Hello,

We run a robotics club and want a radio-controlled, four-wheeled pushing robot for indoor stage bouts in the 12 lb class. It wins by shoving and carries no powered weapon. We need one robot, and one a year at most.

The class limit is 5.44 kg, ready to run. It must fit a case of 420 x 380 x 120 mm inside. We want at least 1.8 m/s flat out, turning on the spot and a push of 40 N. It must still drive with an opponent of its own class, 5.44 kg, lying on top. A bout can mean 6 minutes of hard pushing. Our charging gear is for 12 V. Stage joints stand up to 7 mm high.

Please allow for knocks of 300 N on the front's upper edge, the rear, either flank and a wheel's hub, and shocks of 50 g on what is inside. People lean on these robots, so allow 150 N on the middle of the top. The crew must be able to drag a dead one off by hand, pulling 150 N forward.

Event rules: all power must be cut by hand from above, without tools, and it must be plain from outside whether the robot is live. It must stop if the radio signal is lost. We want to change the battery between bouts within 10 minutes, using hand tools.

Our workshop and regular suppliers cover machining, sheet metal, tube work, welding, casting, moulding, 3D printing, rubber and plastics cutting, finishing and electronics assembly.

Regards,
The club's build team

**Design reasoning**

**What a shove needs at the wheels**

The push is limited by grip. At 5.38 kg and a friction of 1, four tyres slip at 5.38 x 9.81 = 53 N. On a 76 mm tyre that is 53 x 0.038 / 4 = 0.50 N m a wheel. With an opponent on top the weight doubles, and so does the torque at slip, to 1.0 N m.

Speed sets the other end. A 76 mm tyre at 535 rpm runs at 0.076 x π x 535 / 60 = 2.1 m/s, which leaves room above 1.8 m/s.

**Four small drives, not two**

The gearmotor of a 12 V cordless drill suits this: a 550-size motor and two planetary stages of 6:1, 36:1 in all. It gives 0.8 N m rated and 1.5 N m peak.

Two of them with belts to the other wheels would save about 0.9 kg, less the belts and pulleys. Each would then need 1.0 N m to slip its pair, above its rating, and 2.0 N m with an opponent aboard, above its peak. So each wheel gets its own motor. At slip each stays under its rating; with an opponent aboard it works between rated and peak, for short bursts.

The rail takes up the room of the drill's clutch, so its spring and balls come out and two M5 set screws lock the ring gear.

**Turning without steering**

The two sides run at different speeds, with no pivots. The axles are 195 mm apart and the tyre middles 291 mm. To spin on the spot, drive at half the track must balance sideways scrub at half the wheelbase, so each tyre needs a drive force of 97.5 / 145.5, or about two thirds, of its scrub force. With a wheelbase as long as the track the two would be equal.

The width follows from the motors. They lie back to back in pairs between rails 218 mm apart inside, which leaves 28 mm between their terminals.

**Where a knock on a wheel goes**

A folded sheet tray is the lightest frame, but a 1.5 mm wall gives a plastic gearbox nose little to bear on. I use two 6061 rails, 288 x 70 x 8 mm. Each gearbox nose has two flats that sit in a matching seat and take the torque. Two M4 screws through the rail pull the gearbox shoulder against it.

A 300 N knock on a hub pulls on those screws at 150 N each. Over 7 mm of M4 thread in the plastic case that is about 150 / (π x 4 x 7 / 2) = 3.4 MPa. The nose reaches into the dished wheel, so the tyre's middle stands only 13.5 mm outside the bush. Polyethylene saddles carry the motor cans.

A 5052 base and a 6061 deck, both 1.5 mm, screw to the rails' edges and tie them into a box. Spring pins place the rails, saddles and battery ring.

**Front, rear and flanks**

A wedge down to the floor would get under opponents, but it would catch 7 mm stage joints. I choose a bumper 21 mm above the floor: a 50 x 25 x 3 mm channel, 344 mm long, so that it covers the tyres. It opens forward, which leaves its screws in reach. A 300 N hit at mid-span gives 300 x 226 / 4 = 17 N m, or 18 MPa in bending.

At the rear a 50 x 50 mm tube lies on a 50 x 20 mm one, and both bear on the rails' ends. Foam plugs close the square tube's ends.

The rails' windows would let tyre dirt in. ABS trays close them and also solve the radio problem: a metal box blocks 2.4 GHz, so one aerial sits inside each tray.

**A top to lean on**

The top plate is 2 mm 5052, anodised, on six standoffs. For 150 N in the middle I take a strip as wide as its 192 mm span: 150 x 192 / 4 / (192 x 2² / 6) = 56 MPa. Rubber pads on the deck catch its free edges after 0.5 mm. Its front lip slopes down to about 2 mm above the bumper and lands there if pressed.

For dragging, a flat loop of rubber belting lies on the plate, held by an acetal post on the bumper.

**Battery and power**

At slip each motor takes 4.4 A, so four take 17.6 A, or about 210 W at 12 V. Six minutes of that uses 1.8 Ah. A pack of ten nickel sub-C cells, 3 Ah and about 0.6 kg, leaves a reserve. Lithium would be lighter, but a pierced cell can burn, and this robot rams for a living.

The pack sits on foam inside an ABS ring screwed flat to the base, with rubber buffers fore and aft. At 50 g it pushes with 0.6 x 490 = 294 N.

Current runs through a 40 A fuse and then a removable link, which cuts everything. The link's finger loop lies flush in one opening of the top plate; a red lamp shows through the other. The pack's connector is an XT90 and the link an XT60, so the link cannot go into the pack. Each side has its own controller, with a bridge and a 10.5 A limit for each motor, and it shorts the motors when the pulses stop.

Main leads are 4 mm², motor leads 1.5 mm². The pair to the left controller crosses in front of the pack. Motor leads are tied in pairs, and no lead crosses a moving joint.

**Making one**

For a single robot no part earns a mould or a die. The frame is sawn from stock sections, laser-cut and folded from sheet, or milled. Plastic blocks are routed, round parts turned, and pads and foam cut flat. Tyres, gearmotors, connectors, lamp and receiver are bought.

Mass decides the last details. Five 40 mm holes in the square tube's top and bottom, and in the flat tube's top, remove about 75 g. Without them the robot would pass the limit.

**Assembly and the pit stop**

The lower tube, saddles, battery ring and controllers go on the base first. Each rail then drops in with its two gearmotors fitted. Upper tube, bumper, side guards and wiring follow, then the deck, battery, wheels and top plate.

To change the pack, pull the link, swing the tow loop off the plate, take out six screws, lift the top plate, unplug the pack, open two straps and lift it through the deck's window.

**Check against the brief**

- Mass 5.44 kg: about 5.38 kg by estimate, a margin of only 60 g. The model's controllers are bare boards; their components' mass must be counted in before release. To be weighed.
- Case 420 x 380 x 120 mm: met, at 377 x 344 x 99 mm over the tow screw.
- Speed 1.8 m/s: 2.1 m/s with the motors unloaded; to be timed on the stage.
- Push 40 N: 53 N at a friction of 1. To be tested on the stage, as is turning on the spot.
- Driving with 5.44 kg on top: met on torque with its weight central, 1.0 N m against 1.5 N m peak.
- Six minutes: the charge suffices, 1.8 of 3 Ah; the heat in motors and controllers is to be tested. 12 V: met, with ten cells of 1.2 V; the club must still confirm that its charger suits NiMH.
- Joints of 7 mm: 8.3 mm under the screw heads with the foam tyres at full height. Their squash eats into the 1.3 mm to spare, above all with an opponent on top; to be tested.
- 300 N at the front: met. At the upper edge's end, 59 mm outside the rail's middle, the upper flange alone would see 300 x 59 / (3 x 25² / 6) = 57 MPa, against about 170 MPa yield for 6063-T6. On a hub: 3.4 MPa in the case threads; to be tested, with a hit at the tyre's edge as well.
- 300 N on a flank: the guard's middle rib holds at 22 MPa, against about 40 MPa yield for ABS. The 2 mm wall beside it is weaker; to be tested.
- 300 N at the rear: to be tested. The 5 mm strips beside the tube's holes are the weak section, and a tall opponent meets the top plate's tail first, which stands 14 mm behind the tube.
- 50 g inside: to be tested. A dead stop from 2.1 m/s puts 1.4 J into the pack's buffers. Over about 4 mm of squash that averages 350 N, so the peak passes 300 N; the ring and its screws must be worked out for it before release.
- 150 N on the top: 56 MPa in the plate. Two of its standoffs stand on the deck's narrow cross-strips, which bend too; to be tested.
- 150 N tow: the post's screw is lightly loaded. The loop's eye sees 7.8 MPa and relies on its fabric plies; to be tested, with the bumper's flange under the post.
- Power cut, live lamp and stop on lost signal: provided; the stop is to be tested.
- Battery change in 10 minutes: a 2.5 mm hex key is the only tool; to be timed.

Two trade-offs remain open, and we need the club's answer on both. A low wedge can get under the bumper, and the robot cannot drive upside down, because its top stands above its tyres.

design.py (build123d, millimetres) builds the pieces and their assembly, and ends with product, the parts list, where each made piece names the folder of its shop programs. Its other words: bodies: what moves as one, the first standing still; joins: how the copies of a body hold; joints: a tree, each at 0 in the pose drawn; loose: taken away before the rest moves; couples: gears, screws, belts and cables; rolls: how it runs on the floor; cables: drawn only; order: each copy with the way it comes from, and how far; show: about six seconds of the product at work; along: threaded on before the wire is fixed; in_place: wound, tied or threaded where it sits; carries: the load of its use; yearly: how many are made in a year; spec: the ratings, loads, sizes and flows of such a product; drives: what moves each axis; tools: tool points with their payload. Part 1 of 2:

FILE: design.py
"""A four-wheeled, skid-steered pushing robot of the 12 lb class. X forward, Y left, Z up."""
import math

from build123d import *


# Axles and wheels
AXLE_X = 97.5  # each axle from the middle
TYRE_D, TYRE_W, TYRE_SHOULDER = 76, 45, 9
TYRE_Y = 123  # inner face
AXLE_Z = TYRE_D / 2
RIM_D, RIM_BORE, RIM_DISH, RIM_BLEND = 47, 43.5, 20, 5
RIM_WEB, RIM_ROOT = 7, 1
RIM_RECESS_R, RIM_RECESS_W, RIM_RECESS = 15.5, 10, 4  # a ring in the web's inner face, to make the class weight
HUB_D, HUB_L = 15, 16
HUB_PRESS, HUB_FLANGE_D, HUB_FLANGE_T = 0.06, 20, 3  # the seat is knurled too
DISC_T, DISC_RECESS_D, DISC_RECESS = 2, 36, 0.5
DISC_SPIGOT, DISC_BORE, DISC_PLAY, DISC_PRY = 5, 38, 0.2, 0.8  # a blade goes under the chamfered edge
O_RING_BORE, O_RING_CORD, O_RING_SQUEEZE, GROOVE_W = 41, 1.5, 0.3, 2  # holds the disc in its rim
GROOVE_D = RIM_BORE - 2 * (O_RING_CORD - O_RING_SQUEEZE)
GLUE_GAP = 0.1
LEAD_IN = 0.5  # chamfer on seats and spigots

# Holes and threads
M3_CLEAR, M4_CLEAR = 3.4, 4.5
M3_CLINCH, M4_STANDOFF = 4.2, 7.1  # sheet holes of self-clinching fasteners
M4, M4_CORE = 4, 3.3
TAP_DEPTH, DRILL_DEPTH = 12, 14.5  # blind M4 holes
DOWEL_D, DOWEL_L, DOWEL_WALL, DOWEL_CHAMFER, DOWEL_SLOT = 3, 10, 0.6, 0.6, 0.36  # ISO 8752 spring pin
DOWEL_OUT, DOWEL_DEPTH = 2, 8.5  # it stands so far out of a hole of that depth
DOWEL_HOLE, DOWEL_FLOAT = 3.2, 4.2  # of each pair, one pin meets a round hole in the sheet and one a slot of that length

# Rails
SHEET, BEND_R = 1.5, 1.5  # base, deck and shelf
FRAME_Z, RAIL_H, RAIL_Y = 12, 70, 117  # underside, height, outer face
RAIL_L, RAIL_T = 288, 8
FRAME_TOP, FRAME_END = FRAME_Z + RAIL_H, RAIL_L / 2
RAIL_MID_Y, RAIL_IN_Y = RAIL_Y - RAIL_T / 2, RAIL_Y - RAIL_T
RAIL_POST_X, RAIL_END_X = 57, 135  # screws in the long edges
RAIL_SCREWS_X = (-RAIL_END_X, -RAIL_POST_X, RAIL_POST_X, RAIL_END_X)
END_SCREWS_Z = (40, 62)
POST_SCREW_Z = 44
RAIL_DOWEL_X, DECK_DOWEL_X = 112, 35  # two pins in the lower edge, one in the upper
RAIL_WINDOW, RAIL_WINDOW_R = (98, 58), 8
POCKET_DEPTH, POCKET_R = 7, 3.5
RAIL_POCKETS = ((95, 69, 62, 18), (71, 37, 12, 40), (122, 37, 8, 40), (135, 51, 12, 13), (57, 59, 10, 12), (57, 33, 10, 8))  # x, z, length, height
SEAT_PLAY, SEAT_R = 0.2, 6  # the seat centres the gearbox, and two face screws draw its shoulder against the rail

# Base and deck
BASE_Z = FRAME_Z - SHEET
BASE_REAR_X, WALL_HALF, WALL_TOP, RELIEF = -180, 106, 76, 2.5  # the base turns up as the front wall
WALL_SCREW_Y, WALL_SCREW_Z = 50, 46
WALL_WINDOWS, WALL_WINDOW_H = ((-80, 38), (0, 78), (80, 38)), 48  # y, width: lightening, closed by the bumper
BASE_NOTCH, BASE_WINDOW_R = (33, 196), 6  # lightening, closed by the lower tube
LOWER_SCREW_Y = 108  # within a spanner's reach of the lower tube's ends
EAR_Y, CORNER_R = 135, 2
DECK_WINDOWS = ((-178, -121, -90, 90), (-93, 46, -86, 82), (84, 134, -84, 84))  # x from, to, y from, to
DECK_WINDOW_R, DECK_LINK_W = 8, 40  # the notch leaves room for a finger under the link's loop

# Bumper and rear tubes
BUMPER_L, BUMPER_H, BUMPER_W, BUMPER_T, BUMPER_Z = 344, 50, 25, 3, 21
BUMPER_TOP = BUMPER_Z + BUMPER_H
TUBE_L, TUBE_W, TUBE_T, LOWER_TUBE_H = 270, 50, 1.5, 20
TUBE_X, TAIL_X = -FRAME_END - TUBE_W / 2, -FRAME_END - TUBE_W
UPPER_TUBE_Z = FRAME_Z + LOWER_TUBE_H + TUBE_W / 2
ACCESS_D = 9  # lets screw and key through the tube's rear wall
LIGHTENING_D, LIGHTENING_PITCH, LIGHTENING_HOLES = 40, 45, 5  # in the square tube's top and bottom and the flat tube's top, to make the class weight
PLUG_W, PLUG_T, PLUG_Y = 48, 10, 128

# Side guards: plastic trays that shut the rails' windows against tyre dirt, and that the aerials radiate through
GUARD_L, GUARD_Y = 104, 137
GUARD_W = GUARD_Y - RAIL_Y
GUARD_SCREW_X, GUARD_SCREW_Y = 45, 125
GUARD_WALL, GUARD_FLOOR, GUARD_BOSS, ROUTER_R = 3, 2, 12, 5.5
GUARD_THREAD = 15  # tapped right through each corner boss
PANEL_H, PANEL_T, PANEL_Z, PANEL_R = 75, 1.5, 13, 1

# Top plate, tow loop
TOP_T, TOP_BEND_R, STANDOFF_H = 2, 2, 10
TOP_Z = FRAME_TOP + STANDOFF_H
TOP_OUTLINE = ((138, 95), (GUARD_L / 2, EAR_Y), (-GUARD_L / 2, EAR_Y), (-172, 100), (-208, 72))  # left half, from the lip back
LIP_X, LIP_HALF = TOP_OUTLINE[0]
LIP_ANGLE, LIP_L, LIP_TIP_HALF = 35, 32, 81
OPENING_D, OPENING_Y, OPENING_SCREW_X = 30, 96, 33
TOP_SCREWS = ((-107, 0), (60, 0), *((i * OPENING_SCREW_X, j * OPENING_Y) for j in (-1, 1) for i in (-1, 1)))
PAD_T, PAD_W, PAD_HALF, PAD_TIP, PAD_Y = 8, 16, 42, 16, 64
EDGE_PAD, EDGE_PADS = (24, 10), ((80, 96), (0, 119), (-92, 100))  # catch the top plate's free edges before the deck yields
POST_X, POST_Y, POST_D = FRAME_END + BUMPER_W / 2, 101, 18
POST_H = TOP_Z + TOP_T - BUMPER_TOP
POST_SPIGOT_D, POST_SPIGOT_H, EYE_PLAY = 8, 1.7, 0.4  # the washer seats on the spigot and only nips the loop
LOOP_T, LOOP_EYE_R, LOOP_NECK = 2, POST_D / 2, (-25, -34)
LOOP_OUTER = ((-26, -26, 0), (-63, -110, 60), (-64, -171, 20), (-28, -171, 16), (-16, -112, 60), (-19, -38, 0))  # x, y from the eye, corner radius
LOOP_INNER = ((-29, -58, 2), (-50, -112, 40), (-51, -154, 6), (-37, -154, 6), (-28, -112, 40))

# Gearmotor of a 12 V cordless drill, along z from the gearbox's shoulder
NOSE_D, NOSE_FLATS, NOSE_L, BUSH_D = 30, 27, 23, 16
CASE_D, CASE_L, CASE_FRONT, RING_D = 45, 27, 7, 39
LUG_D, LUG_R, LUG_L = 7, 24.5, 10
CLUTCH_R, CLUTCH_SCREW_D, CLUTCH_SCREW_L, CLUTCH_HOLLOW = 18, 5, 8, 2
FACE_SCREW_ANGLE, CLUTCH_SCREW_ANGLE = 90, 30  # two of the clutch's ball holes are tapped M4 for the rail, two M5 to lock the ring gear
SPINDLE_D, SPINDLE_SHOULDER, COLLAR_D, COLLAR_T = 12, 29, 18, 1.5
UNF_D, UNF_PITCH, UNF_L = 9.525, 25.4 / 24, 15  # the drill chuck's thread, 3/8-24 UNF
LOCK_D, LOCK_L, LOCK_DEPTH = 5, 12, 13  # M5 left-hand, in place of the chuck's screw
MODULE, PRESSURE_ANGLE, BACKLASH, ADDENDUM, DEDENDUM = 0.7, 25, 0.06, 0.8, 1.05
SUN_TEETH, PLANET_TEETH, RING_TEETH, PLANETS = 9, 18, 45, 3
GEAR_W, PIN_D, CARRIER_D, CARRIER_T, SPINDLE_CARRIER_T = 6, 4, 29, 3, 4
END_PLAY, RUN_PLAY = 0.2, 0.06
ORBIT_R = MODULE * (SUN_TEETH + PLANET_TEETH) / 2
STAGE_RATIO = 1 + RING_TEETH / SUN_TEETH
SPINDLE_Z = -CASE_FRONT - END_PLAY - SPINDLE_CARRIER_T  # rear face of the output carrier
STAGE_2_Z = SPINDLE_Z - END_PLAY - GEAR_W
CARRIER_Z = STAGE_2_Z - END_PLAY - CARRIER_T
STAGE_1_Z = CARRIER_Z - END_PLAY - GEAR_W
MOTOR_PLATE_T, PLATE_SCREW_D, PLATE_SCREW_H = 5, 5, 2
MOTOR_Z = -CASE_L - MOTOR_PLATE_T  # the can's front face
CAN_D, CAN_L, CAN_T, PILOT_D, PILOT_L, SHAFT_D = 38, 57, 1.5, 13, 4, 3.175  # 550 size
VENT, VENT_Z = (12, 5), 47
CAP_T, CAP_BOSS_D, CAP_BOSS_L = 3, 10, 4
MAGNET_T, MAGNET_L, MAGNET_ARC, ARMATURE_D, ARMATURE_L, ARMATURE_Z = 5, 32, 130, 24, 28, 24
WINDING_D, WINDING_L, COMMUTATOR_D, COMMUTATOR_L = 19, 38, 9, 9
TAG_X, TAG, TAG_L, BRUSH = 12.5, (0.8, 4.8), 6, (5, 6)
SADDLE_W, SADDLE_T, SADDLE_BORE, SADDLE_HORN, SADDLE_Y = 54, 10, 38.3, 2, 60  # the horns rise past the can's axis
SADDLE_SCREW_X, SADDLE_DOWEL_X = 21, 14

# Battery and electrics
CELL_D, CELL_ROWS, BATTERY_W = 23.4, 5, 88  # sub-C cells in shrink sleeve, two end to end in each row
BATTERY_L = CELL_D * CELL_ROWS
BATTERY_PAD, BATTERY_PAD_T = (110, 84), 3
BATTERY_Z = FRAME_Z + BATTERY_PAD_T
BUFFER, BUFFER_SQUEEZE, BUFFER_Y = (16, 10), 0.2, 30  # two rubber blocks at each end take a ram: the pack's 1.4 J in about 4 mm
STOP_H, STOP_T, STOP_SIDE_T, STOP_WEB, STOP_PLAY = 20, 9, 8, 4.5, 0.3  # a ring round the pack: height, corner blocks, webs between them
STOP_BLOCK_X, STOP_BLOCK_Y = 48, 22  # where the corner blocks begin
STOP_SIDE_X, STOP_DOWEL_Y = 53, 44
STOP_IN_X, STOP_IN_Y = BATTERY_L / 2 + PAD_T - BUFFER_SQUEEZE, BATTERY_W / 2 + STOP_PLAY
STOP_X, STOP_Y = STOP_IN_X + STOP_T / 2, STOP_IN_Y + STOP_SIDE_T / 2
PACK_LAND, PACK_SOCKET_Y = 1, 14  # the pack's connector is taped to a land on its sleeve
PACK_LIFT, PACK_SHIFT = 19, 14  # the pack comes up out of its ring, back from under the deck's bar, and up through the window
STRAP_W, STRAP_T, STRAP_X, STRAP_SLOT = 20, 1.2, CELL_D, (24, 3)
BOARD, BOARD_T, BOARD_R, BOARD_Y = (112, 50), 1.6, 3, 80
BOARD_HOLES, BOARD_HOLE_D = (103, 41), 3.2
BOARD_MOUNTS = [(0, 1.5), *((i * BOARD_HOLES[0] / 2, j * BOARD_HOLES[1] / 2) for i in (-1, 1) for j in (-1, 1))]  # the first bears the supply plug's push
MOUNT_D, MOUNT_H, MOUNT_THREAD = 8, 10, 4.5
BOARD_Z = FRAME_Z + MOUNT_H
BOARD_TOP = BOARD_Z + BOARD_T
SUPPLY_SOCKET_V, MOTOR_SOCKET_UV, SIGNAL_SOCKET_UV, LAMP_SOCKET_UV = 15, (28, 21), (51.5, -2), (51.5, 10)  # on the board
# A male half has pins in a shroud, a female half sunken contacts in a nose. Whatever can be live when unplugged is female.
XT90 = dict(length=21, width=10.2, height=20, depth=10, wall=1, key=3, pitch=10.9, cup=6, grip=10, pins=2, contact=4.5)  # XT90 connector: the link does not fit the pack
XT60 = dict(length=15.6, width=8.2, height=16, depth=8, wall=0.9, key=2.4, pitch=7.2, cup=4.4, grip=8, pins=2, contact=3.5, hole=4.5)  # XT60 connector
XT30 = dict(length=10.2, width=5.2, height=10, depth=6, wall=0.6, key=1.5, pitch=5, cup=2.8, grip=6, pins=2, contact=2, hole=1.8)  # XT30 connector
SERVO = dict(length=10, width=5, height=8, depth=6, wall=1, key=1.4, pitch=2.54, cup=0, grip=6, pins=3, contact=0, hole=1.2)  # keyed, three pins at 2.54
TWO_PIN = SERVO | dict(length=7.5, pins=2)  # keyed, two pins at 2.54
MMCX_D, MMCX_DEPTH, MMCX_BODY = 2.4, 3, (3.5, 6)  # MMCX coaxial connector
CUP_H, PIN_PLAY, CUT_OUT_PLAY, FLANGE_T = 5, 0.2, 0.4, 2
PLUG_PRESS = 0.04
SHELF_L, SHELF_Z, SHELF_FOOT_Z = 128, 52, 37
SHELF_EDGE = ((SHELF_L / 2, 15), (28, 15), (20, 23), (-8, 23), (-14, 39), (-SHELF_L / 2, 39))  # x, width
SHELF_TOP = SHELF_Z + SHEET
SHELF_LEG_W, SHELF_LEG_Z = 24, 13  # a leg bears on the rail under its window when the link is pushed in
LINK_FLANGE, LINK_SCREWS, LINK_PLAY = (36, 14), 28, 0.6  # the socket hangs under the shelf, whose cut-out guides the plug in
LINK_WIRE, LINK_EYE = 3.6, 22  # a finger loop of 4 mm2 silicone lead, folded flat in the near opening
LINK_LOOP_H = TOP_Z + TOP_T - LINK_WIRE / 2 - (SHELF_Z + XT60["height"] + CUP_H)
LINK_LEG = ((8, -4.5, 8), (11.5, -4.5, 14.5))  # each leg passes these points on its way up from the plug
FUSE_X, FUSE_Y, FUSE_BODY, FUSE_FLANGE, FUSE_SCREWS, FUSE_MOUTH = -38, -80, (24, 9), (44, 12), 36, 4.5
FUSE, BLADE, BLADE_PITCH = (19, 5, 12), (5.2, 0.8, 6.5), 9.3  # ATO blade fuse
FUSE_DROP = 10  # the holder's body below the shelf's top
LAMP_HOLE = 16.2
RADIO_PLATE_H, RECEIVER, RECEIVER_X, TAPE_T, RECEIVER_PORTS = 24, (38, 13, 22), 31, 1, (-12, 0)
AERIAL, AERIAL_X, AERIAL_PORTS = (8, 40, 1), 25, (9.5, 15.5)  # an upright dipole in each side guard, so that one always faces the driver
RADIO_PLATE_Y = RAIL_IN_Y - PANEL_T
RECEIVER_Y = RADIO_PLATE_Y - TAPE_T - RECEIVER[1] / 2

# Standard parts
BUTTON_HEADS = {3: (5.7, 1.65, 2), 4: (7.6, 2.2, 2.5), 5: (11.8, 2.75, 3)}  # diameter, height, key: ISO 7380; the M5 has the flange of ISO 7380-2
CLINCH_D, CLINCH_H, CLINCH_SHANK_L = 6.3, 1.5, 0.9  # self-clinching nut M3
NUT_AF, NUT_HEX_H, NUT_H = 7, 3.2, 5  # ISO 10511 M4
TOW_WASHER = (4.3, 12, 1)  # ISO 7093: bore, outside, thickness
LAMP_D, LAMP_L, LAMP_BEZEL_D, LAMP_BEZEL_H = 16, 26, 18, 2  # M16 x 1 barrel
LENS_D, LENS_DOME, LENS_SEAT = 10.5, 1.8, 2
LAMP_NUT_AF, LAMP_NUT_H, LAMP_PANEL = 19, 2.5, 2  # the nut is drawn for a panel of that thickness
TIE_BUNDLE, TIE_W, TIE_T, TIE_HEAD = 5.6, 2.5, 1, (5, 4.7, 3.6)  # cable tie round two motor leads

ON_FLOOR = (Align.CENTER, Align.CENTER, Align.MIN)
HANGING = (Align.CENTER, Align.CENTER, Align.MAX)
SIDES = (-1, 1)  # right, left
CORNERS = [(i * AXLE_X, side) for i in (1, -1) for side in SIDES]  # front right, front left, rear right, rear left
SADDLE_SCREWS = [(x + i * SADDLE_SCREW_X, side * SADDLE_Y) for x, side in CORNERS for i in SIDES]
STOP_SCREWS = [(i * x, side * y) for x, y in ((STOP_X, BUFFER_Y), (STOP_SIDE_X, STOP_Y)) for i in SIDES for side in SIDES]
STOP_DOWELS = [(i * STOP_X, STOP_DOWEL_Y) for i in SIDES]
SADDLE_DOWELS = [(x + i * SADDLE_DOWEL_X, side * SADDLE_Y) for x, side in CORNERS for i in SIDES]
RAIL_DOWELS = [(i * RAIL_DOWEL_X, side * RAIL_MID_Y) for side in SIDES for i in SIDES]
BASE_DOWELS = RAIL_DOWELS + SADDLE_DOWELS + STOP_DOWELS
DECK_DOWELS = [(side * DECK_DOWEL_X, side * RAIL_MID_Y) for side in SIDES]
FACE_HOLES = [(x, AXLE_Z + i * CLUTCH_R) for x in (-AXLE_X, AXLE_X) for i in SIDES]
EDGE_SCREWS = [(x, side * RAIL_MID_Y) for side in SIDES for x in RAIL_SCREWS_X]
BASE_SCREWS = EDGE_SCREWS + SADDLE_SCREWS + STOP_SCREWS
GUARD_SCREWS = [(i * GUARD_SCREW_X, side * GUARD_SCREW_Y) for side in SIDES for i in SIDES]
MOUNTS = [(-side * u, side * (BOARD_Y - v)) for side in SIDES for u, v in BOARD_MOUNTS]
LIGHTENING_Y = [(k - (LIGHTENING_HOLES - 1) / 2) * LIGHTENING_PITCH for k in range(LIGHTENING_HOLES)]
LOWER_SCREWS = [(TUBE_X, side * LOWER_SCREW_Y) for side in SIDES]
END_SCREWS = [(side * RAIL_MID_Y, z) for side in SIDES for z in END_SCREWS_Z]
LINK_HOLES = [(i * LINK_SCREWS / 2, -OPENING_Y) for i in SIDES]
FUSE_HOLES = [(FUSE_X + i * FUSE_SCREWS / 2, FUSE_Y) for i in SIDES]


def facing(origin, way, x_way=None):
    """The place whose z axis points along way."""
    return Location(Plane(origin, x_dir=x_way, z_dir=way))


def rounded_outline(corners):
    """A face through corners (x, y, radius); radius 0 leaves the corner sharp."""
    with BuildSketch(mode=Mode.PRIVATE) as outline:
        Polygon(*[corner[:2] for corner in corners], align=None)
        for x, y, radius in corners:
            if radius:
                fillet(outline.vertices().sort_by_distance((x, y, 0))[0], radius)
    return outline.sketch


def both_halves(half):
    """Corners of the left half, followed by their mirror images."""
    return [*half, *[(x, -y, *rest) for x, y, *rest in reversed(half)]]


def bent_strip(corners):
    """The section of sheet bent at right angles, whose outer face runs through corners, turning left."""
    ways = [(Vector(b) - Vector(a)).normalized() for a, b in zip(corners, corners[1:])]
    lefts = [Vector(-way.Y, way.X) * SHEET for way in ways]
    shifts = [lefts[0], *[a + b for a, b in zip(lefts, lefts[1:])], lefts[-1]]
    bent = [0, *[1] * (len(corners) - 2), 0]
    outer = [(x, y, b * (BEND_R + SHEET)) for (x, y), b in zip(corners, bent)]
    inner = [(x + s.X, y + s.Y, b * BEND_R) for (x, y), s, b in zip(corners, shifts, bent)]
    return rounded_outline(outer + inner[::-1])


# Frame

def seat_outline(play=0):
    """The gearbox's nose: round, with two flats that take the torque."""
    with BuildSketch(mode=Mode.PRIVATE) as seat:
        Circle((NOSE_D + play) / 2)
        Rectangle(2 * NOSE_D, NOSE_FLATS + play, mode=Mode.INTERSECT)
        fillet([v for v in seat.vertices() if abs(v.Y) > 1], SEAT_R + play / 2)
    return seat.sketch


def rail_tapped_holes():
    """Mouth and direction of each blind M4 hole in a rail's edges."""
    long_edges = [((x, z, RAIL_T / 2), (0, way, 0)) for x in RAIL_SCREWS_X for z, way in ((FRAME_Z, 1), (FRAME_TOP, -1))]
    ends = [((i * FRAME_END, z, RAIL_T / 2), (-i, 0, 0)) for i in SIDES for z in END_SCREWS_Z]
    return long_edges + ends


def rail_dowel_holes():
    """Mouth and direction of each pin's hole in a rail's edges."""
    return [((i * RAIL_DOWEL_X, FRAME_Z, RAIL_T / 2), (0, 1, 0)) for i in SIDES] + [((DECK_DOWEL_X, FRAME_TOP, RAIL_T / 2), (0, -1, 0))]


def make_rail():
    """Lies on its outer face; y is the height above the floor."""
    with BuildPart() as rail:
        with BuildSketch():
            with Locations((0, FRAME_Z + RAIL_H / 2)):
                Rectangle(RAIL_L, RAIL_H)
                RectangleRounded(*RAIL_WINDOW, RAIL_WINDOW_R, mode=Mode.SUBTRACT)
            with Locations((-AXLE_X, AXLE_Z), (AXLE_X, AXLE_Z)):
                add(seat_outline(SEAT_PLAY), mode=Mode.SUBTRACT)
        extrude(amount=RAIL_T)
        mouths = rail.faces().sort_by(Axis.Z)[-1].inner_wires().sort_by(Axis.X)
        chamfer(mouths[0].edges() + mouths[-1].edges(), LEAD_IN)
        with BuildSketch(Plane.XY.offset(RAIL_T)):
            for x, z, length, height in RAIL_POCKETS:
                with Locations((-x, z), (x, z)):
                    RectangleRounded(length, height, POCKET_R)
        extrude(amount=-POCKET_DEPTH, mode=Mode.SUBTRACT)
        with Locations([(i * RAIL_POST_X, POST_SCREW_Z, RAIL_T) for i in SIDES] + [(x, z, RAIL_T) for x, z in FACE_HOLES]):
            Hole(M4_CLEAR / 2)
        with Locations([facing(mouth, way) for mouth, way in rail_tapped_holes()]):
            Cylinder(M4 / 2, TAP_DEPTH, align=ON_FLOOR, mode=Mode.SUBTRACT)
            Cylinder(M4_CORE / 2, DRILL_DEPTH, align=ON_FLOOR, mode=Mode.SUBTRACT)
        with Locations([facing(mouth, way) for mouth, way in rail_dowel_holes()]):
            Cylinder(DOWEL_D / 2, DOWEL_DEPTH, align=ON_FLOOR, mode=Mode.SUBTRACT)
    return rail.part


def plate_outline(rear_x):
    """Base and deck: as wide as the frame, with an ear for each side guard."""
    ear = GUARD_L / 2
    half = [(FRAME_END, RAIL_Y, CORNER_R), (ear, RAIL_Y, CORNER_R), (ear, EAR_Y, CORNER_R), (-ear, EAR_Y, CORNER_R), (-ear, RAIL_Y, CORNER_R), (rear_x, RAIL_Y, CORNER_R)]
    return rounded_outline(both_halves(half))


def make_base():
    bend_x = FRAME_END - SHEET - BEND_R
    with BuildPart() as base:
        with BuildSketch():
            add(plate_outline(BASE_REAR_X))
            with Locations((BASE_REAR_X, 0)):
                RectangleRounded(2 * BASE_NOTCH[0], BASE_NOTCH[1], BASE_WINDOW_R, mode=Mode.SUBTRACT)
            with Locations((bend_x, 0)):
                Rectangle(2 * (SHEET + BEND_R), 2 * (WALL_HALF + RELIEF), align=(Align.MIN, Align.CENTER), mode=Mode.SUBTRACT)
            with Locations([(bend_x, side * (WALL_HALF + RELIEF / 2)) for side in SIDES]):
                SlotOverall(2 * RELIEF, RELIEF, mode=Mode.SUBTRACT)
            with Locations(BASE_SCREWS + GUARD_SCREWS + LOWER_SCREWS):
                Circle(M4_CLEAR / 2, mode=Mode.SUBTRACT)
            with Locations(BASE_DOWELS[::2]):
                Circle(DOWEL_HOLE / 2, mode=Mode.SUBTRACT)
            with Locations(BASE_DOWELS[1::2]):
                SlotOverall(DOWEL_FLOAT, DOWEL_HOLE, mode=Mode.SUBTRACT)
            with Locations(MOUNTS):
                Circle(M3_CLEAR / 2, mode=Mode.SUBTRACT)
            with GridLocations(2 * STRAP_X, BATTERY_W + 2 * STRAP_T, 2, 2):
                SlotOverall(*STRAP_SLOT, mode=Mode.SUBTRACT)
        extrude(amount=SHEET)
        with BuildSketch(Plane.XZ):
            add(bent_strip([(bend_x - SHEET, 0), (FRAME_END, 0), (FRAME_END, WALL_TOP - BASE_Z)]))
        extrude(amount=WALL_HALF, both=True)
        with Locations([facing((FRAME_END, side * WALL_SCREW_Y, WALL_SCREW_Z - BASE_Z), (1, 0, 0)) for side in SIDES]):
            Hole(M4_CLEAR / 2, SHEET)
        with BuildSketch(Plane.YZ.offset(FRAME_END)):
            for y, width in WALL_WINDOWS:
                with Locations((y, WALL_SCREW_Z - BASE_Z)):
                    RectangleRounded(width, WALL_WINDOW_H, BASE_WINDOW_R)
        extrude(amount=-SHEET, mode=Mode.SUBTRACT)
    return base.part


def make_deck():
    with BuildPart() as deck:
        with BuildSketch():
            add(plate_outline(TAIL_X))
            for x0, x1, y0, y1 in DECK_WINDOWS:
                with Locations(((x0 + x1) / 2, (y0 + y1) / 2)):
                    RectangleRounded(x1 - x0, y1 - y0, DECK_WINDOW_R, mode=Mode.SUBTRACT)
            with Locations((0, -RAIL_IN_Y)):
                RectangleRounded(DECK_LINK_W, DECK_LINK_W, DECK_WINDOW_R, align=(Align.CENTER, Align.MIN), mode=Mode.SUBTRACT)
            with Locations((0, OPENING_Y)):
                Circle(LAMP_HOLE / 2, mode=Mode.SUBTRACT)
            with Locations(DECK_DOWELS[0]):
                Circle(DOWEL_HOLE / 2, mode=Mode.SUBTRACT)
            with Locations(DECK_DOWELS[1]):
                SlotOverall(DOWEL_FLOAT, DOWEL_HOLE, rotation=90, mode=Mode.SUBTRACT)
            with Locations(EDGE_SCREWS + GUARD_SCREWS):
                Circle(M4_CLEAR / 2, mode=Mode.SUBTRACT)
            with Locations(*TOP_SCREWS):
                Circle(M4_STANDOFF / 2, mode=Mode.SUBTRACT)
        extrude(amount=SHEET)
    return deck.part


def make_top_plate():
    hinge = Axis((LIP_X, 0, -TOP_BEND_R), (0, 1, 0))
    lip_plane = Plane(Location((LIP_X, 0, -TOP_BEND_R), (0, LIP_ANGLE, 0))).offset(TOP_BEND_R)
    with BuildPart() as plate:
        with BuildSketch():
            add(rounded_outline(both_halves([(x, y, 0 if x == LIP_X else CORNER_R) for x, y in TOP_OUTLINE])))
            with Locations((0, -OPENING_Y), (0, OPENING_Y)):
                Circle(OPENING_D / 2, mode=Mode.SUBTRACT)
            with Locations(*TOP_SCREWS):
                Circle(M4_CLEAR / 2, mode=Mode.SUBTRACT)
        extrude(amount=TOP_T)
        revolve(plate.faces().sort_by(Axis.X)[-1], hinge, LIP_ANGLE)
        with BuildSketch(lip_plane):
            add(rounded_outline(both_halves([(LIP_L, LIP_TIP_HALF, CORNER_R), (0, LIP_HALF, 0)])))
        extrude(amount=TOP_T)
    return plate.part


def bumper_holes():
    """Mouth and direction of each screw hole in the bumper."""
    web = END_SCREWS + [(side * WALL_SCREW_Y, WALL_SCREW_Z) for side in SIDES]
    return [((0, y, z - BUMPER_Z - BUMPER_H / 2), (1, 0, 0)) for y, z in web] + [((POST_X - FRAME_END, POST_Y, BUMPER_H / 2), (0, 0, -1))]


def make_bumper():
    with BuildPart() as bumper:
        with BuildSketch(Plane.XZ):
            Rectangle(BUMPER_W, BUMPER_H, align=(Align.MIN, Align.CENTER))
            with Locations((BUMPER_T, 0)):
                Rectangle(BUMPER_W, BUMPER_H - 2 * BUMPER_T, align=(Align.MIN, Align.CENTER), mode=Mode.SUBTRACT)
        extrude(amount=BUMPER_L / 2, both=True)
        with Locations([facing(mouth, way) for mouth, way in bumper_holes()]):
            Cylinder(M4_CLEAR / 2, BUMPER_T, align=ON_FLOOR, mode=Mode.SUBTRACT)
    return bumper.part


def tube_section(height):
    with BuildSketch(mode=Mode.PRIVATE) as section:
        Rectangle(TUBE_W, height)
        Rectangle(TUBE_W - 2 * TUBE_T, height - 2 * TUBE_T, mode=Mode.SUBTRACT)
    return section.sketch


def make_upper_tube():
    with BuildPart() as tube:
        with BuildSketch(Plane.XZ):
            add(tube_section(TUBE_W))
        extrude(amount=TUBE_L / 2, both=True)
        for way, d in ((1, M4_CLEAR), (-1, ACCESS_D)):
            with Locations([facing((way * TUBE_W / 2, y, z - UPPER_TUBE_Z), (way, 0, 0)) for y, z in END_SCREWS]):
                Hole(d / 2, TUBE_T)
        with Locations([(0, y, TUBE_W / 2) for y in LIGHTENING_Y]):
            Hole(LIGHTENING_D / 2)
    return tube.part


def make_lower_tube():
    with BuildPart() as tube:
        with BuildSketch(Plane.XZ):
            add(tube_section(LOWER_TUBE_H))
        extrude(amount=TUBE_L / 2, both=True)
        with Locations([(0, y, -LOWER_TUBE_H / 2) for x, y in LOWER_SCREWS]):
            Cylinder(M4_CLEAR / 2, TUBE_T, align=ON_FLOOR, mode=Mode.SUBTRACT)
        with Locations([(0, y, LOWER_TUBE_H / 2) for y in LIGHTENING_Y]):
            Hole(LIGHTENING_D / 2, TUBE_T)
    return tube.part


def make_tube_plug():
    with BuildPart() as plug:
        with BuildSketch():
            RectangleRounded(PLUG_W, PLUG_W, CORNER_R)
        extrude(amount=PLUG_T)
    return plug.part


def make_tail_pad():
    """A bump stop under the top plate's tail."""
    with BuildPart() as pad:
        with BuildSketch():
            add(rounded_outline(both_halves([(PAD_W, PAD_TIP, 1), (0, PAD_HALF, 1)])))
        extrude(amount=PAD_T)
    return pad.part


def make_edge_pad():
    with BuildPart() as pad:
        with BuildSketch():
            RectangleRounded(*EDGE_PAD, CORNER_R)
        extrude(amount=PAD_T)
    return pad.part


def guard_pockets():
    """Middle, length and height of the four overlapping pockets that leave a guard its walls, its middle rib and its corner bosses."""
    rib, end = GUARD_WALL / 2, GUARD_L / 2
    halves = ((end - GUARD_WALL, RAIL_H - 2 * GUARD_BOSS), (end - GUARD_BOSS, RAIL_H - 2 * GUARD_WALL))
    return [(i * (rib + x) / 2, x - rib, height) for x, height in halves for i in SIDES]


def guard_tapped_holes():
    return [((i * GUARD_SCREW_X, j * RAIL_H / 2, GUARD_Y - GUARD_SCREW_Y), (0, -j, 0)) for i in SIDES for j in SIDES]


def make_side_guard():
    """Lies on its outer face; its walls and rib bear on the rail all round the window."""
    with BuildPart() as guard:
        with BuildSketch():
            RectangleRounded(GUARD_L, RAIL_H, PANEL_R)
        extrude(amount=GUARD_W)
        with BuildSketch(Plane.XY.offset(GUARD_FLOOR)):
            for x, length, height in guard_pockets():
                with Locations((x, 0)):
                    RectangleRounded(length, height, ROUTER_R)
        extrude(amount=GUARD_W, mode=Mode.SUBTRACT)
        with Locations([facing(mouth, way) for mouth, way in guard_tapped_holes()]):
            Cylinder(M4 / 2, GUARD_THREAD, align=ON_FLOOR, mode=Mode.SUBTRACT)
    return guard.part


def make_name_panel():
    with BuildPart() as panel:
        with BuildSketch():
            RectangleRounded(GUARD_L, PANEL_H, PANEL_R)
        extrude(amount=PANEL_T)
    return panel.part


def make_tow_post():
    with BuildPart() as post:
        Cylinder(POST_D / 2, POST_H, align=ON_FLOOR)
        chamfer(post.edges().filter_by(GeomType.CIRCLE), LEAD_IN)
        Cylinder(POST_SPIGOT_D / 2, POST_H + POST_SPIGOT_H, align=ON_FLOOR)
        Hole(M4_CLEAR / 2)
    return post.part


def make_tow_loop():
    with BuildPart() as loop:
        with BuildSketch():
            add(rounded_outline(LOOP_OUTER))
            SlotCenterPoint(Vector(LOOP_NECK) / 2, (0, 0), 2 * LOOP_EYE_R)
            add(rounded_outline(LOOP_INNER), mode=Mode.SUBTRACT)
            Circle((POST_SPIGOT_D + EYE_PLAY) / 2, mode=Mode.SUBTRACT)
        extrude(amount=LOOP_T)
    return loop.part


def make_saddle():
    """An open cradle that takes the can's weight and its knocks fore and aft; its origin is on the motor's axis."""
    drop = AXLE_Z - FRAME_Z
    with BuildPart() as saddle:
        with BuildSketch() as outline:
            with Locations((0, -drop)):
                Rectangle(SADDLE_W, drop + SADDLE_HORN, align=(Align.CENTER, Align.MIN))
            Circle(SADDLE_BORE / 2, mode=Mode.SUBTRACT)
            Rectangle(SADDLE_BORE, drop, align=(Align.CENTER, Align.MIN), mode=Mode.SUBTRACT)
            chamfer(outline.vertices().group_by(Axis.Y)[-1], 2 * LEAD_IN)
        extrude(amount=SADDLE_T)
        with Locations([facing((i * SADDLE_SCREW_X, -drop, SADDLE_T / 2), (0, 1, 0)) for i in SIDES]):
            Cylinder(M4 / 2, TAP_DEPTH, align=ON_FLOOR, mode=Mode.SUBTRACT)
            Cylinder(M4_CORE / 2, DRILL_DEPTH, align=ON_FLOOR, mode=Mode.SUBTRACT)
        with Locations([facing((i * SADDLE_DOWEL_X, -drop, SADDLE_T / 2), (0, 1, 0)) for i in SIDES]):
            Cylinder(DOWEL_D / 2, DOWEL_DEPTH, align=ON_FLOOR, mode=Mode.SUBTRACT)
    return saddle.part


# Wheels

def make_hub():
    with BuildPart() as hub:
        Cylinder((HUB_D + HUB_PRESS) / 2, HUB_L, align=ON_FLOOR)
        Cylinder(HUB_FLANGE_D / 2, HUB_FLANGE_T, align=ON_FLOOR)
        chamfer(hub.edges().group_by(Axis.Z)[-1] + hub.edges().group_by(Axis.Z)[0], LEAD_IN)
        Hole(UNF_D / 2)
    return hub.part


def make_rim():
    """A deep dish, from its inner face at z = 0."""
    floor = TYRE_W - RIM_DISH
    with BuildPart() as rim:
        with BuildSketch(Plane.XZ) as section:
            Polygon((HUB_D / 2, floor), (HUB_D / 2, floor - RIM_WEB), (RIM_BORE / 2, floor - RIM_WEB), (RIM_BORE / 2, 0), (RIM_D / 2, 0),
                    (RIM_D / 2, TYRE_W), (RIM_BORE / 2, TYRE_W), (RIM_BORE / 2, floor), align=None)
            fillet(section.vertices().sort_by_distance((RIM_BORE / 2, floor, 0))[0], RIM_BLEND)
            fillet(section.vertices().sort_by_distance((RIM_BORE / 2, floor - RIM_WEB, 0))[0], RIM_ROOT)
            for mouth in ((HUB_D / 2, floor - RIM_WEB, 0), (RIM_BORE / 2, TYRE_W, 0), (RIM_D / 2, 0, 0)):
                chamfer(section.vertices().sort_by_distance(mouth)[0], LEAD_IN)
            with Locations((RIM_RECESS_R, floor - RIM_WEB)):
                RectangleRounded(RIM_RECESS_W, 2 * RIM_RECESS, RIM_ROOT, mode=Mode.SUBTRACT)
        revolve(axis=Axis.Z)
    return rim.part


def make_tyre():
    with BuildPart() as tyre:
        Cylinder(TYRE_D / 2, TYRE_W, align=ON_FLOOR)
        fillet(tyre.edges().filter_by(GeomType.CIRCLE), TYRE_SHOULDER)
        Hole((RIM_D + GLUE_GAP) / 2)
    return tyre.part


def make_wheel_disc():
    with BuildPart() as disc:
        Cylinder(RIM_D / 2, DISC_T, align=ON_FLOOR)
        chamfer(disc.edges().group_by(Axis.Z)[0], DISC_PRY)
        Cylinder((RIM_BORE - DISC_PLAY) / 2, DISC_SPIGOT, align=HANGING)
        chamfer(disc.edges().group_by(Axis.Z)[0] + disc.edges().group_by(Axis.Z)[-1], LEAD_IN)
        with BuildSketch(Plane.XY.offset(-DISC_SPIGOT / 2)):
            Circle(RIM_D / 2)
            Circle(GROOVE_D / 2, mode=Mode.SUBTRACT)
        extrude(amount=GROOVE_W / 2, both=True, mode=Mode.SUBTRACT)
        Cylinder(DISC_BORE / 2, DISC_SPIGOT, align=HANGING, mode=Mode.SUBTRACT)
        with Locations((0, 0, DISC_T)):
            Hole(DISC_RECESS_D / 2, DISC_RECESS)
    return disc.part


def make_o_ring():
    with BuildPart() as ring:
        Torus((O_RING_BORE + O_RING_CORD) / 2, O_RING_CORD / 2)
    return ring.part


# Bought gearmotor

def gear_outline(teeth, tip=ADDENDUM, root=DEDENDUM, thinner=BACKLASH, turn=0):
    """Involute teeth, the first on the x axis turned by turn degrees."""
    pitch_r, angle = MODULE * teeth / 2, math.radians(PRESSURE_ANGLE)
    base_r, tip_r, root_r = pitch_r * math.cos(angle), pitch_r + tip * MODULE, pitch_r - root * MODULE
    low_r = max(base_r, root_r)

    def point(tooth, flank, r):
        roll = math.acos(base_r / max(r, base_r))
        half = (math.pi * MODULE / 2 - thinner) / (2 * pitch_r) + math.tan(angle) - angle - math.tan(roll) + roll
        return Vector(r, 0).rotate(Axis.Z, turn + 360 * tooth / teeth + flank * math.degrees(half))

    edges = []
    for tooth in range(teeth):
        for flank in SIDES:
            edges.append(Edge.make_three_point_arc(*[point(tooth, flank, r) for r in (low_r, (low_r + tip_r) / 2, tip_r)]))
            if root_r < low_r:
                edges.append(Edge.make_line(point(tooth, flank, root_r), point(tooth, flank, low_r)))
        edges.append(Edge.make_line(point(tooth, -1, tip_r), point(tooth, 1, tip_r)))
        edges.append(Edge.make_line(point(tooth, 1, root_r), point(tooth + 1, -1, root_r)))
    return Face(Wire(edges))


def make_gear_case():
    with BuildPart() as case:
        Cylinder(CASE_D / 2, CASE_L, align=HANGING)
        with BuildSketch():
            add(seat_outline())
        extrude(amount=NOSE_L)
        chamfer(case.edges().group_by(Axis.Z)[-1], LEAD_IN)
        with BuildSketch(Plane.XY.offset(-CASE_L)):
            with PolarLocations(LUG_R, 3, 90):
                Circle(LUG_D / 2)
        extrude(amount=LUG_L)
        with Locations((0, 0, -CASE_FRONT)):
            Cylinder(RING_D / 2, CASE_L, align=HANGING, mode=Mode.SUBTRACT)
        Hole(BUSH_D / 2)
        for angle, d in ((CLUTCH_SCREW_ANGLE, CLUTCH_SCREW_D), (FACE_SCREW_ANGLE, M4)):
            with PolarLocations(CLUTCH_R, 2, angle):
                Cylinder(d / 2, CASE_FRONT + CLUTCH_HOLLOW, align=HANGING, mode=Mode.SUBTRACT)
    return case.part


def make_ring_gear():
    """The clutch screws stand in two of the hollows of its front face."""
    with BuildPart() as ring:
        with BuildSketch(Plane.XY.offset(-CASE_L)):
            Circle(RING_D / 2)
            add(gear_outline(RING_TEETH, DEDENDUM, ADDENDUM, -BACKLASH), mode=Mode.SUBTRACT)
        extrude(amount=CASE_L - CASE_FRONT)
        with PolarLocations(CLUTCH_R, 6, CLUTCH_SCREW_ANGLE):
            Cylinder(CLUTCH_SCREW_D / 2 + END_PLAY, CASE_FRONT + CLUTCH_HOLLOW, align=HANGING, mode=Mode.SUBTRACT)
    return ring.part


def make_spindle_bush():
    with BuildPart() as bush:
        with BuildSketch(Plane.XY.offset(-CASE_FRONT)):
            Circle(BUSH_D / 2)
            Circle((SPINDLE_D + RUN_PLAY) / 2, mode=Mode.SUBTRACT)
        extrude(amount=CASE_FRONT + NOSE_L)
    return bush.part


def make_spindle():
    """Output shaft with the second stage's carrier and its retaining collar."""
    with BuildPart() as spindle:
        with Locations((0, 0, SPINDLE_Z)):
            Cylinder(CARRIER_D / 2, SPINDLE_CARRIER_T, align=ON_FLOOR)
            Cylinder(SPINDLE_D / 2, SPINDLE_SHOULDER - SPINDLE_Z, align=ON_FLOOR)
            with PolarLocations(ORBIT_R, PLANETS):
                Cylinder(PIN_D / 2, GEAR_W + END_PLAY, align=HANGING)
        with Locations((0, 0, NOSE_L + END_PLAY)):
            Cylinder(COLLAR_D / 2, COLLAR_T, align=ON_FLOOR)
        with Locations((0, 0, SPINDLE_SHOULDER)):
            Cylinder(UNF_D / 2, UNF_L, align=ON_FLOOR)
        chamfer(spindle.edges().group_by(Axis.Z)[-1], LEAD_IN)
        with Locations((0, 0, SPINDLE_SHOULDER + UNF_L)):
            Hole(LOCK_D / 2, LOCK_DEPTH)
    return spindle.part


def make_planet_gear():
    with BuildPart() as planet:
        with BuildSketch():
            add(gear_outline(PLANET_TEETH))
            Circle((PIN_D + RUN_PLAY) / 2, mode=Mode.SUBTRACT)
        extrude(amount=GEAR_W)
    return planet.part


def make_sun_carrier():
    """The first stage's carrier, with the second stage's sun on its front; it runs on the motor shaft's end."""
    with BuildPart() as carrier:
        with Locations((0, 0, CARRIER_Z)):
            Cylinder(CARRIER_D / 2, CARRIER_T, align=ON_FLOOR)
            with PolarLocations(ORBIT_R, PLANETS):
                Cylinder(PIN_D / 2, GEAR_W + END_PLAY, align=HANGING)
        with BuildSketch(Plane.XY.offset(CARRIER_Z + CARRIER_T)):
            add(gear_outline(SUN_TEETH, turn=180))
        extrude(amount=GEAR_W + END_PLAY)
        with Locations((0, 0, CARRIER_Z)):
            Cylinder((SHAFT_D + RUN_PLAY) / 2, CARRIER_T + END_PLAY, align=ON_FLOOR, mode=Mode.SUBTRACT)
    return carrier.part


def make_motor_plate():
    """Closes the gearbox with three screws."""
    with BuildPart() as plate:
        with BuildSketch(Plane.XY.offset(MOTOR_Z)):
            Circle(CASE_D / 2)
            with PolarLocations(LUG_R, 3, 90):
                Circle(LUG_D / 2)
            Circle(PILOT_D / 2, mode=Mode.SUBTRACT)
        extrude(amount=MOTOR_PLATE_T)
        with Locations((0, 0, MOTOR_Z)), PolarLocations(LUG_R, 3, 90):
            Cylinder(PLATE_SCREW_D / 2, PLATE_SCREW_H, align=HANGING)
    return plate.part


def make_motor_can():
    """From its front face at z = 0."""
    with BuildPart() as can:
        Cylinder(CAN_D / 2, CAN_L, align=HANGING)
        fillet(can.edges().group_by(Axis.Z)[-1], CAN_T)
        Cylinder(PILOT_D / 2, PILOT_L, align=ON_FLOOR)
        with Locations((0, 0, -CAN_T)):
            Cylinder(CAN_D / 2 - CAN_T, CAN_L, align=HANGING, mode=Mode.SUBTRACT)
        Hole((SHAFT_D + RUN_PLAY) / 2)
        with BuildSketch(Plane.XZ):
            with Locations((0, -VENT_Z)):
                SlotOverall(*VENT)
        extrude(amount=CAN_D, both=True, mode=Mode.SUBTRACT)
    return can.part


def make_motor_magnet():
    with BuildPart() as magnet:
        with BuildSketch(Plane.XZ.rotated((0, 0, 90 - MAGNET_ARC / 2))):
            with Locations((CAN_D / 2 - CAN_T - MAGNET_T / 2, -ARMATURE_Z)):
                Rectangle(MAGNET_T, MAGNET_L)
        revolve(axis=Axis.Z, revolution_arc=MAGNET_ARC)
    return magnet.part


def make_motor_rotor():
    """Shaft with pinion, three-pole armature, winding and commutator."""
    with BuildPart() as rotor:
        with BuildSketch(Plane.XY.offset(-ARMATURE_Z)):
            Circle(ARMATURE_D / 2)
            with PolarLocations(ARMATURE_D / 2, 3):
                Rectangle(ARMATURE_D - WINDING_D + 2, 2, mode=Mode.SUBTRACT)
        extrude(amount=ARMATURE_L / 2, both=True)
        with Locations((0, 0, -ARMATURE_Z)):
            Cylinder(WINDING_D / 2, WINDING_L)
        with Locations((0, 0, CAP_T + END_PLAY - CAN_L)):
            Cylinder(COMMUTATOR_D / 2, COMMUTATOR_L, align=ON_FLOOR)
        with Locations((0, 0, -CAN_T - END_PLAY)):
            Cylinder(SHAFT_D, CAN_T, align=HANGING)  # thrust collar
        with Locations((0, 0, -CAN_L - CAP_BOSS_L)):
            Cylinder(SHAFT_D / 2, CAN_L + CAP_BOSS_L + CARRIER_Z + CARRIER_T - MOTOR_Z, align=ON_FLOOR)
        with BuildSketch(Plane.XY.offset(STAGE_1_Z - MOTOR_Z)):
            add(gear_outline(SUN_TEETH, turn=180))
        extrude(amount=GEAR_W)
    return rotor.part


def make_motor_end_cap():
    with BuildPart() as cap:
        with Locations((0, 0, -CAN_L)):
            Cylinder(CAN_D / 2 - CAN_T, CAP_T, align=ON_FLOOR)
            Cylinder(CAP_BOSS_D / 2, CAP_BOSS_L, align=HANGING)
            with PolarLocations(TAG_X, 2):
                Box(*TAG, CAP_T, align=ON_FLOOR, mode=Mode.SUBTRACT)
        Hole((SHAFT_D + RUN_PLAY) / 2, 2 * CAN_L)
    return cap.part


def make_motor_terminal():
    with BuildPart() as tag:
        with Locations((TAG_X, 0, -CAN_L - TAG_L)):
            Box(*TAG, TAG_L + CAP_T + BRUSH[1], align=ON_FLOOR)
    return tag.part


def make_motor_brush():
    with BuildPart() as brush:
        with BuildSketch(Plane.XY.offset(CAP_T - CAN_L)):
            Rectangle(TAG_X - TAG[0] / 2, BRUSH[0], align=(Align.MIN, Align.CENTER))
            Circle((COMMUTATOR_D + RUN_PLAY) / 2, mode=Mode.SUBTRACT)
        extrude(amount=BRUSH[1])
    return brush.part


# Electrics

def make_controller_board():
    motor_u, motor_v = MOTOR_SOCKET_UV
    with BuildPart() as board:
        with BuildSketch():
            RectangleRounded(*BOARD, BOARD_R)
            with Locations(BOARD_MOUNTS):
                Circle(BOARD_HOLE_D / 2, mode=Mode.SUBTRACT)
            for size, places in ((XT60, [Location((0, SUPPLY_SOCKET_V), 90)]), (XT30, [(i * motor_u, motor_v) for i in SIDES]),
                                 (SERVO, [Location(SIGNAL_SOCKET_UV, 90)]), (TWO_PIN, [Location(LAMP_SOCKET_UV, 90)])):
                with Locations(places), GridLocations(size["pitch"], 1, size["pins"], 1):
                    Circle(size["hole"] / 2, mode=Mode.SUBTRACT)
        extrude(amount=BOARD_T)
    return board.part


def make_link_shelf():
    """Hangs on the right rail's inner face, y = 0; its underside is z = 0."""
    half, root = SHELF_L / 2, SHEET + BEND_R + 1
    with BuildPart() as shelf:
        with BuildSketch(Plane.YZ):
            add(bent_strip([(root, SHEET), (0, SHEET), (0, SHELF_FOOT_Z - SHELF_Z)]))
        extrude(amount=half, both=True)
        with BuildSketch(Plane.XZ):
            with Locations((0, (SHELF_LEG_Z + POST_SCREW_Z) / 2 - SHELF_Z)):
                RectangleRounded(SHELF_LEG_W, POST_SCREW_Z - SHELF_LEG_Z, CORNER_R)
        extrude(amount=-SHEET)
        with BuildSketch():
            add(rounded_outline([(-half, root, 0), (half, root, 0), *[(x, y, CORNER_R) for x, y in SHELF_EDGE]]))
            with Locations((0, RAIL_IN_Y)):
                with Locations((0, -OPENING_Y)):
                    Rectangle(XT60["length"] + LINK_PLAY, XT60["width"] + LINK_PLAY, mode=Mode.SUBTRACT)
                with Locations((FUSE_X, FUSE_Y)):
                    Rectangle(FUSE_BODY[0] + CUT_OUT_PLAY, FUSE_BODY[1] + CUT_OUT_PLAY, mode=Mode.SUBTRACT)
                with Locations(LINK_HOLES + FUSE_HOLES):
                    Circle(M3_CLINCH / 2, mode=Mode.SUBTRACT)
        extrude(amount=SHEET)
        with Locations([facing((i * RAIL_POST_X, 0, POST_SCREW_Z - SHELF_Z), (0, -1, 0)) for i in SIDES]):
            Hole(M4_CLEAR / 2, SHEET)
    return shelf.part


def make_radio_plate():
    with BuildPart() as plate:
        with BuildSketch():
            RectangleRounded(SHELF_L, RADIO_PLATE_H, CORNER_R)
            with GridLocations(2 * RAIL_POST_X, 1, 2, 1):
                Circle(M4_CLEAR / 2, mode=Mode.SUBTRACT)
        extrude(amount=PANEL_T)
    return plate.part


def make_battery_pad():
    with BuildPart() as pad:
        with BuildSketch():
            RectangleRounded(*BATTERY_PAD, CORNER_R)
        extrude(amount=BATTERY_PAD_T)
    return pad.part


def make_battery_buffer():
    with BuildPart() as buffer:
        with BuildSketch():
            RectangleRounded(*BUFFER, CORNER_R / 2)
        extrude(amount=PAD_T)
    return buffer.part


def make_battery_stop():
    """A ring that lies flat on the base, so that a knock shears its screws and does not lever the floor.
    The pack bears on the corner blocks, each face backed by a screw; the webs tie these together, clear the straps and fence the cells off from the boards."""
    out_x, out_y = STOP_IN_X + STOP_T, STOP_IN_Y + STOP_SIDE_T
    web_x, web_y = out_x - STOP_WEB, out_y - STOP_WEB
    quarter = [(web_x, STOP_BLOCK_Y - (web_x - STOP_IN_X), ROUTER_R), (STOP_IN_X, STOP_BLOCK_Y, 0), (STOP_IN_X, STOP_IN_Y, ROUTER_R),
               (STOP_BLOCK_X, STOP_IN_Y, 0), (STOP_BLOCK_X - (web_y - STOP_IN_Y), web_y, ROUTER_R)]
    with BuildPart() as stop:
        with BuildSketch():
            RectangleRounded(2 * out_x, 2 * out_y, CORNER_R)
            add(rounded_outline(both_halves(quarter + [(-x, y, r) for x, y, r in reversed(quarter)])), mode=Mode.SUBTRACT)
        extrude(amount=STOP_H)
        with Locations(STOP_SCREWS):
            Cylinder(M4 / 2, TAP_DEPTH, align=ON_FLOOR, mode=Mode.SUBTRACT)
            Cylinder(M4_CORE / 2, DRILL_DEPTH, align=ON_FLOOR, mode=Mode.SUBTRACT)
        with Locations(STOP_DOWELS):
            Cylinder(DOWEL_D / 2, DOWEL_DEPTH, align=ON_FLOOR, mode=Mode.SUBTRACT)
    return stop.part


def make_battery():
    with BuildPart() as battery:
        with BuildSketch(Plane.XZ):
            with Locations((0, CELL_D / 2)):
                with GridLocations(CELL_D, 1, CELL_ROWS, 1):
                    Circle(CELL_D / 2)
                Rectangle(BATTERY_L - CELL_D, 0.8 * CELL_D)  # the sleeve bridges the cells
        extrude(amount=BATTERY_W / 2, both=True)
        with Locations((0, PACK_SOCKET_Y, CELL_D / 2)):
            Box(XT90["length"], XT90["grip"], CELL_D / 2 + PACK_LAND, align=(Align.CENTER, Align.MIN, Align.MIN))  # holds the socket
    return battery.part


def make_battery_strap():
    height = BATTERY_Z + CELL_D - BASE_Z
    with BuildPart() as strap:
        with BuildSketch(Plane.YZ):
            with Locations((0, height / 2)):
                RectangleRounded(BATTERY_W + 2 * STRAP_T, height + 2 * STRAP_T, STRAP_T)
                Rectangle(BATTERY_W, height, mode=Mode.SUBTRACT)
        extrude(amount=STRAP_W / 2, both=True)
    return strap.part


def keyed_outline(size, inset=0):
    """A connector's section, keyed by two cut corners."""
    with BuildSketch(mode=Mode.PRIVATE) as outline:
        Rectangle(size["length"] - 2 * inset, size["width"] - 2 * inset)
        chamfer(outline.vertices().group_by(Axis.X)[0], size["key"] - inset / 2)
    return outline.sketch

def tail(size, on_board):
    """Radius and length of a solder pin, or of a solder cup."""
    return ((size["hole"] - PIN_PLAY) / 2, BOARD_T + 1) if on_board else (size["cup"] / 2, CUP_H)


def make_male(size, on_board=False):
    """Pins in a shroud, from its back at z = 0, with solder pins or cups below."""
    with BuildPart() as male:
        with BuildSketch():
            add(keyed_outline(size))
        extrude(amount=size["height"])
        with BuildSketch(Plane.XY.offset(size["height"])):
            add(keyed_outline(size, size["wall"]))
        extrude(amount=-size["depth"], mode=Mode.SUBTRACT)
        with GridLocations(size["pitch"], 1, size["pins"], 1):
            Cylinder(*tail(size, on_board), align=HANGING)
            if size["contact"]:
                Cylinder(size["contact"] / 2, size["height"] - size["wall"], align=ON_FLOOR)
    return male.part


def make_female(size, on_board=False):
    """Sunken contacts in a nose that hangs below its shoulder at z = 0, with solder pins or cups on its back."""
    with BuildPart() as female:
        with BuildSketch():
            add(keyed_outline(size))
        extrude(amount=size["grip"])
        with BuildSketch():
            add(keyed_outline(size, size["wall"] - PLUG_PRESS / 2))
        extrude(amount=END_PLAY - size["depth"])
        if size["contact"]:
            with GridLocations(size["pitch"], 1, 2, 1):
                Cylinder(size["contact"] / 2, size["depth"], align=HANGING, mode=Mode.SUBTRACT)
                with Locations((0, 0, size["grip"])):
                    Cylinder(*tail(size, on_board), align=ON_FLOOR)
    return female.part


def make_link_socket():
    with BuildPart() as socket:
        add(make_female(XT60))
        with BuildSketch():
            RectangleRounded(*LINK_FLANGE, CORNER_R)
            with GridLocations(LINK_SCREWS, 1, 2, 1):
                Circle(M3_CLEAR / 2, mode=Mode.SUBTRACT)
        extrude(amount=FLANGE_T)
    return socket.part


def make_link_loop():
    """The lead that bridges the link's plug. Its legs spread, and its bow lies folded flat, flush with the top plate:
    a finger goes down through it and hooks under the bow, which stands up as it is pulled."""
    bow_r = (LINK_EYE + LINK_WIRE) / 2
    leg = [(XT60["pitch"] / 2, 0, 0), *LINK_LEG, (bow_r, 0, LINK_LOOP_H)]
    with BuildPart() as loop:
        with BuildLine():
            Spline(*leg, tangents=((0, 0, 1), (0, 1, 0)))
            ThreePointArc(leg[-1], (0, bow_r, LINK_LOOP_H), (-bow_r, 0, LINK_LOOP_H))
            Spline(*[(-x, y, z) for x, y, z in reversed(leg)], tangents=((0, -1, 0), (0, 0, -1)))
        with BuildSketch():
            with Locations(leg[0]):
                Circle(LINK_WIRE / 2)
        sweep()
    return loop.part


def make_fuse_holder():
    with BuildPart() as holder:
        with Locations((0, 0, -FUSE_DROP)):
            Box(*FUSE_BODY, FUSE_DROP + FUSE_MOUTH, align=ON_FLOOR)
            with GridLocations(BLADE_PITCH, 1, 2, 1):
                Box(*BLADE, align=HANGING)  # solder tags
        with BuildSketch():
            RectangleRounded(*FUSE_FLANGE, CORNER_R)
            with GridLocations(FUSE_SCREWS, 1, 2, 1):
                Circle(M3_CLEAR / 2, mode=Mode.SUBTRACT)
        extrude(amount=FLANGE_T)
        with Locations((0, 0, FUSE_MOUTH)), GridLocations(BLADE_PITCH, 1, 2, 1):
            Box(BLADE[0], BLADE[1] - PLUG_PRESS, BLADE[2], align=HANGING, mode=Mode.SUBTRACT)
    return holder.part


def make_fuse():
    with BuildPart() as fuse:
        Box(*FUSE, align=ON_FLOOR)
        with GridLocations(BLADE_PITCH, 1, 2, 1):
            Box(*BLADE, align=HANGING)
    return fuse.part


def make_lamp():
    with BuildPart() as lamp:
        Cylinder(LAMP_BEZEL_D / 2, LAMP_BEZEL_H, align=ON_FLOOR)
        Cylinder(LAMP_D / 2, LAMP_L, align=HANGING)
        chamfer(lamp.edges().group_by(Axis.Z)[-1] + lamp.edges().group_by(Axis.Z)[0], LEAD_IN)
        with Locations((0, 0, LAMP_BEZEL_H)):
            Hole(LENS_D / 2, LAMP_BEZEL_H + LENS_SEAT)
    return lamp.part


def make_lamp_lens():
    with BuildPart() as lens:
        with Locations((0, 0, -LENS_SEAT)):
            Cylinder((LENS_D - RUN_PLAY) / 2, LENS_SEAT + LAMP_BEZEL_H + LENS_DOME, align=ON_FLOOR)
        fillet(lens.edges().group_by(Axis.Z)[-1], LENS_DOME - GLUE_GAP)
    return lens.part


def make_lamp_nut():
    with BuildPart() as nut:
        with BuildSketch(Plane.XY.offset(-LAMP_PANEL - LAMP_NUT_H)):
            RegularPolygon(LAMP_NUT_AF / 2, 6, major_radius=False)
            Circle((LAMP_D + RUN_PLAY) / 2, mode=Mode.SUBTRACT)
        extrude(amount=LAMP_NUT_H)
    return nut.part


def make_receiver():
    with BuildPart() as receiver:
        Box(*RECEIVER, align=HANGING)
        fillet(receiver.edges().filter_by(Axis.Y), CORNER_R / 2)
        with BuildSketch():
            with Locations([(x, 0) for x in RECEIVER_PORTS]):
                add(keyed_outline(SERVO, SERVO["wall"]))
        extrude(amount=-SERVO["depth"], mode=Mode.SUBTRACT)
        with Locations([(x, 0, 0) for x in AERIAL_PORTS]):
            Hole(MMCX_D / 2, MMCX_DEPTH)
    return receiver.part


def make_receiver_tape():
    with BuildPart() as tape:
        with BuildSketch():
            RectangleRounded(RECEIVER[0] - 2, RECEIVER[2] - 2, CORNER_R)
        extrude(amount=TAPE_T)
    return tape.part


def make_aerial():
    with BuildPart() as aerial:
        Box(*AERIAL, align=ON_FLOOR)
    return aerial.part


def make_aerial_plug():
    with BuildPart() as plug:
        Cylinder(MMCX_BODY[0] / 2, MMCX_BODY[1], align=ON_FLOOR)
        Cylinder((MMCX_D + PLUG_PRESS) / 2, MMCX_DEPTH - END_PLAY, align=HANGING)
    return plug.part


def make_rubber_mount():
    with BuildPart() as mount:
        Cylinder(MOUNT_D / 2, MOUNT_H, align=ON_FLOOR)
        with Locations((0, 0, 0), (0, 0, MOUNT_H - MOUNT_THREAD)):
            Cylinder(3 / 2, MOUNT_THREAD, align=ON_FLOOR, mode=Mode.SUBTRACT)
    return mount.part


def make_cable_tie():
    """The strap leaves the head sideways, goes round the leads and comes back down into it."""
    inner, outer = TIE_BUNDLE / 2, TIE_BUNDLE / 2 + TIE_T
    with BuildPart() as tie:
        with Locations((-inner - TIE_T / 2, 0, -inner)):
            Box(*TIE_HEAD, align=HANGING)
        fillet(tie.edges().filter_by(Axis.Z), TIE_T)
        with BuildSketch(Plane.XZ):
            for r, mode in ((outer, Mode.ADD), (inner, Mode.SUBTRACT)):
                Circle(r, mode=mode)
                Rectangle(r, r, align=(Align.MAX, Align.MAX), mode=mode)
        extrude(amount=TIE_W / 2, both=True)
    return tie.part


# Standard fasteners

def make_screw(d, length):
    head_d, head_h, key = BUTTON_HEADS[d]
    with BuildPart() as screw:
        Cylinder(head_d / 2, head_h, align=ON_FLOOR)
        fillet(screw.edges().group_by(Axis.Z)[-1], 0.85 * head_h)
        Cylinder(d / 2, length, align=HANGING)
        with BuildSketch(Plane.XY.offset(head_h)):
            RegularPolygon(key / 2, 6, major_radius=False)
        extrude(amount=-0.6 * head_h, mode=Mode.SUBTRACT)
    return screw.part
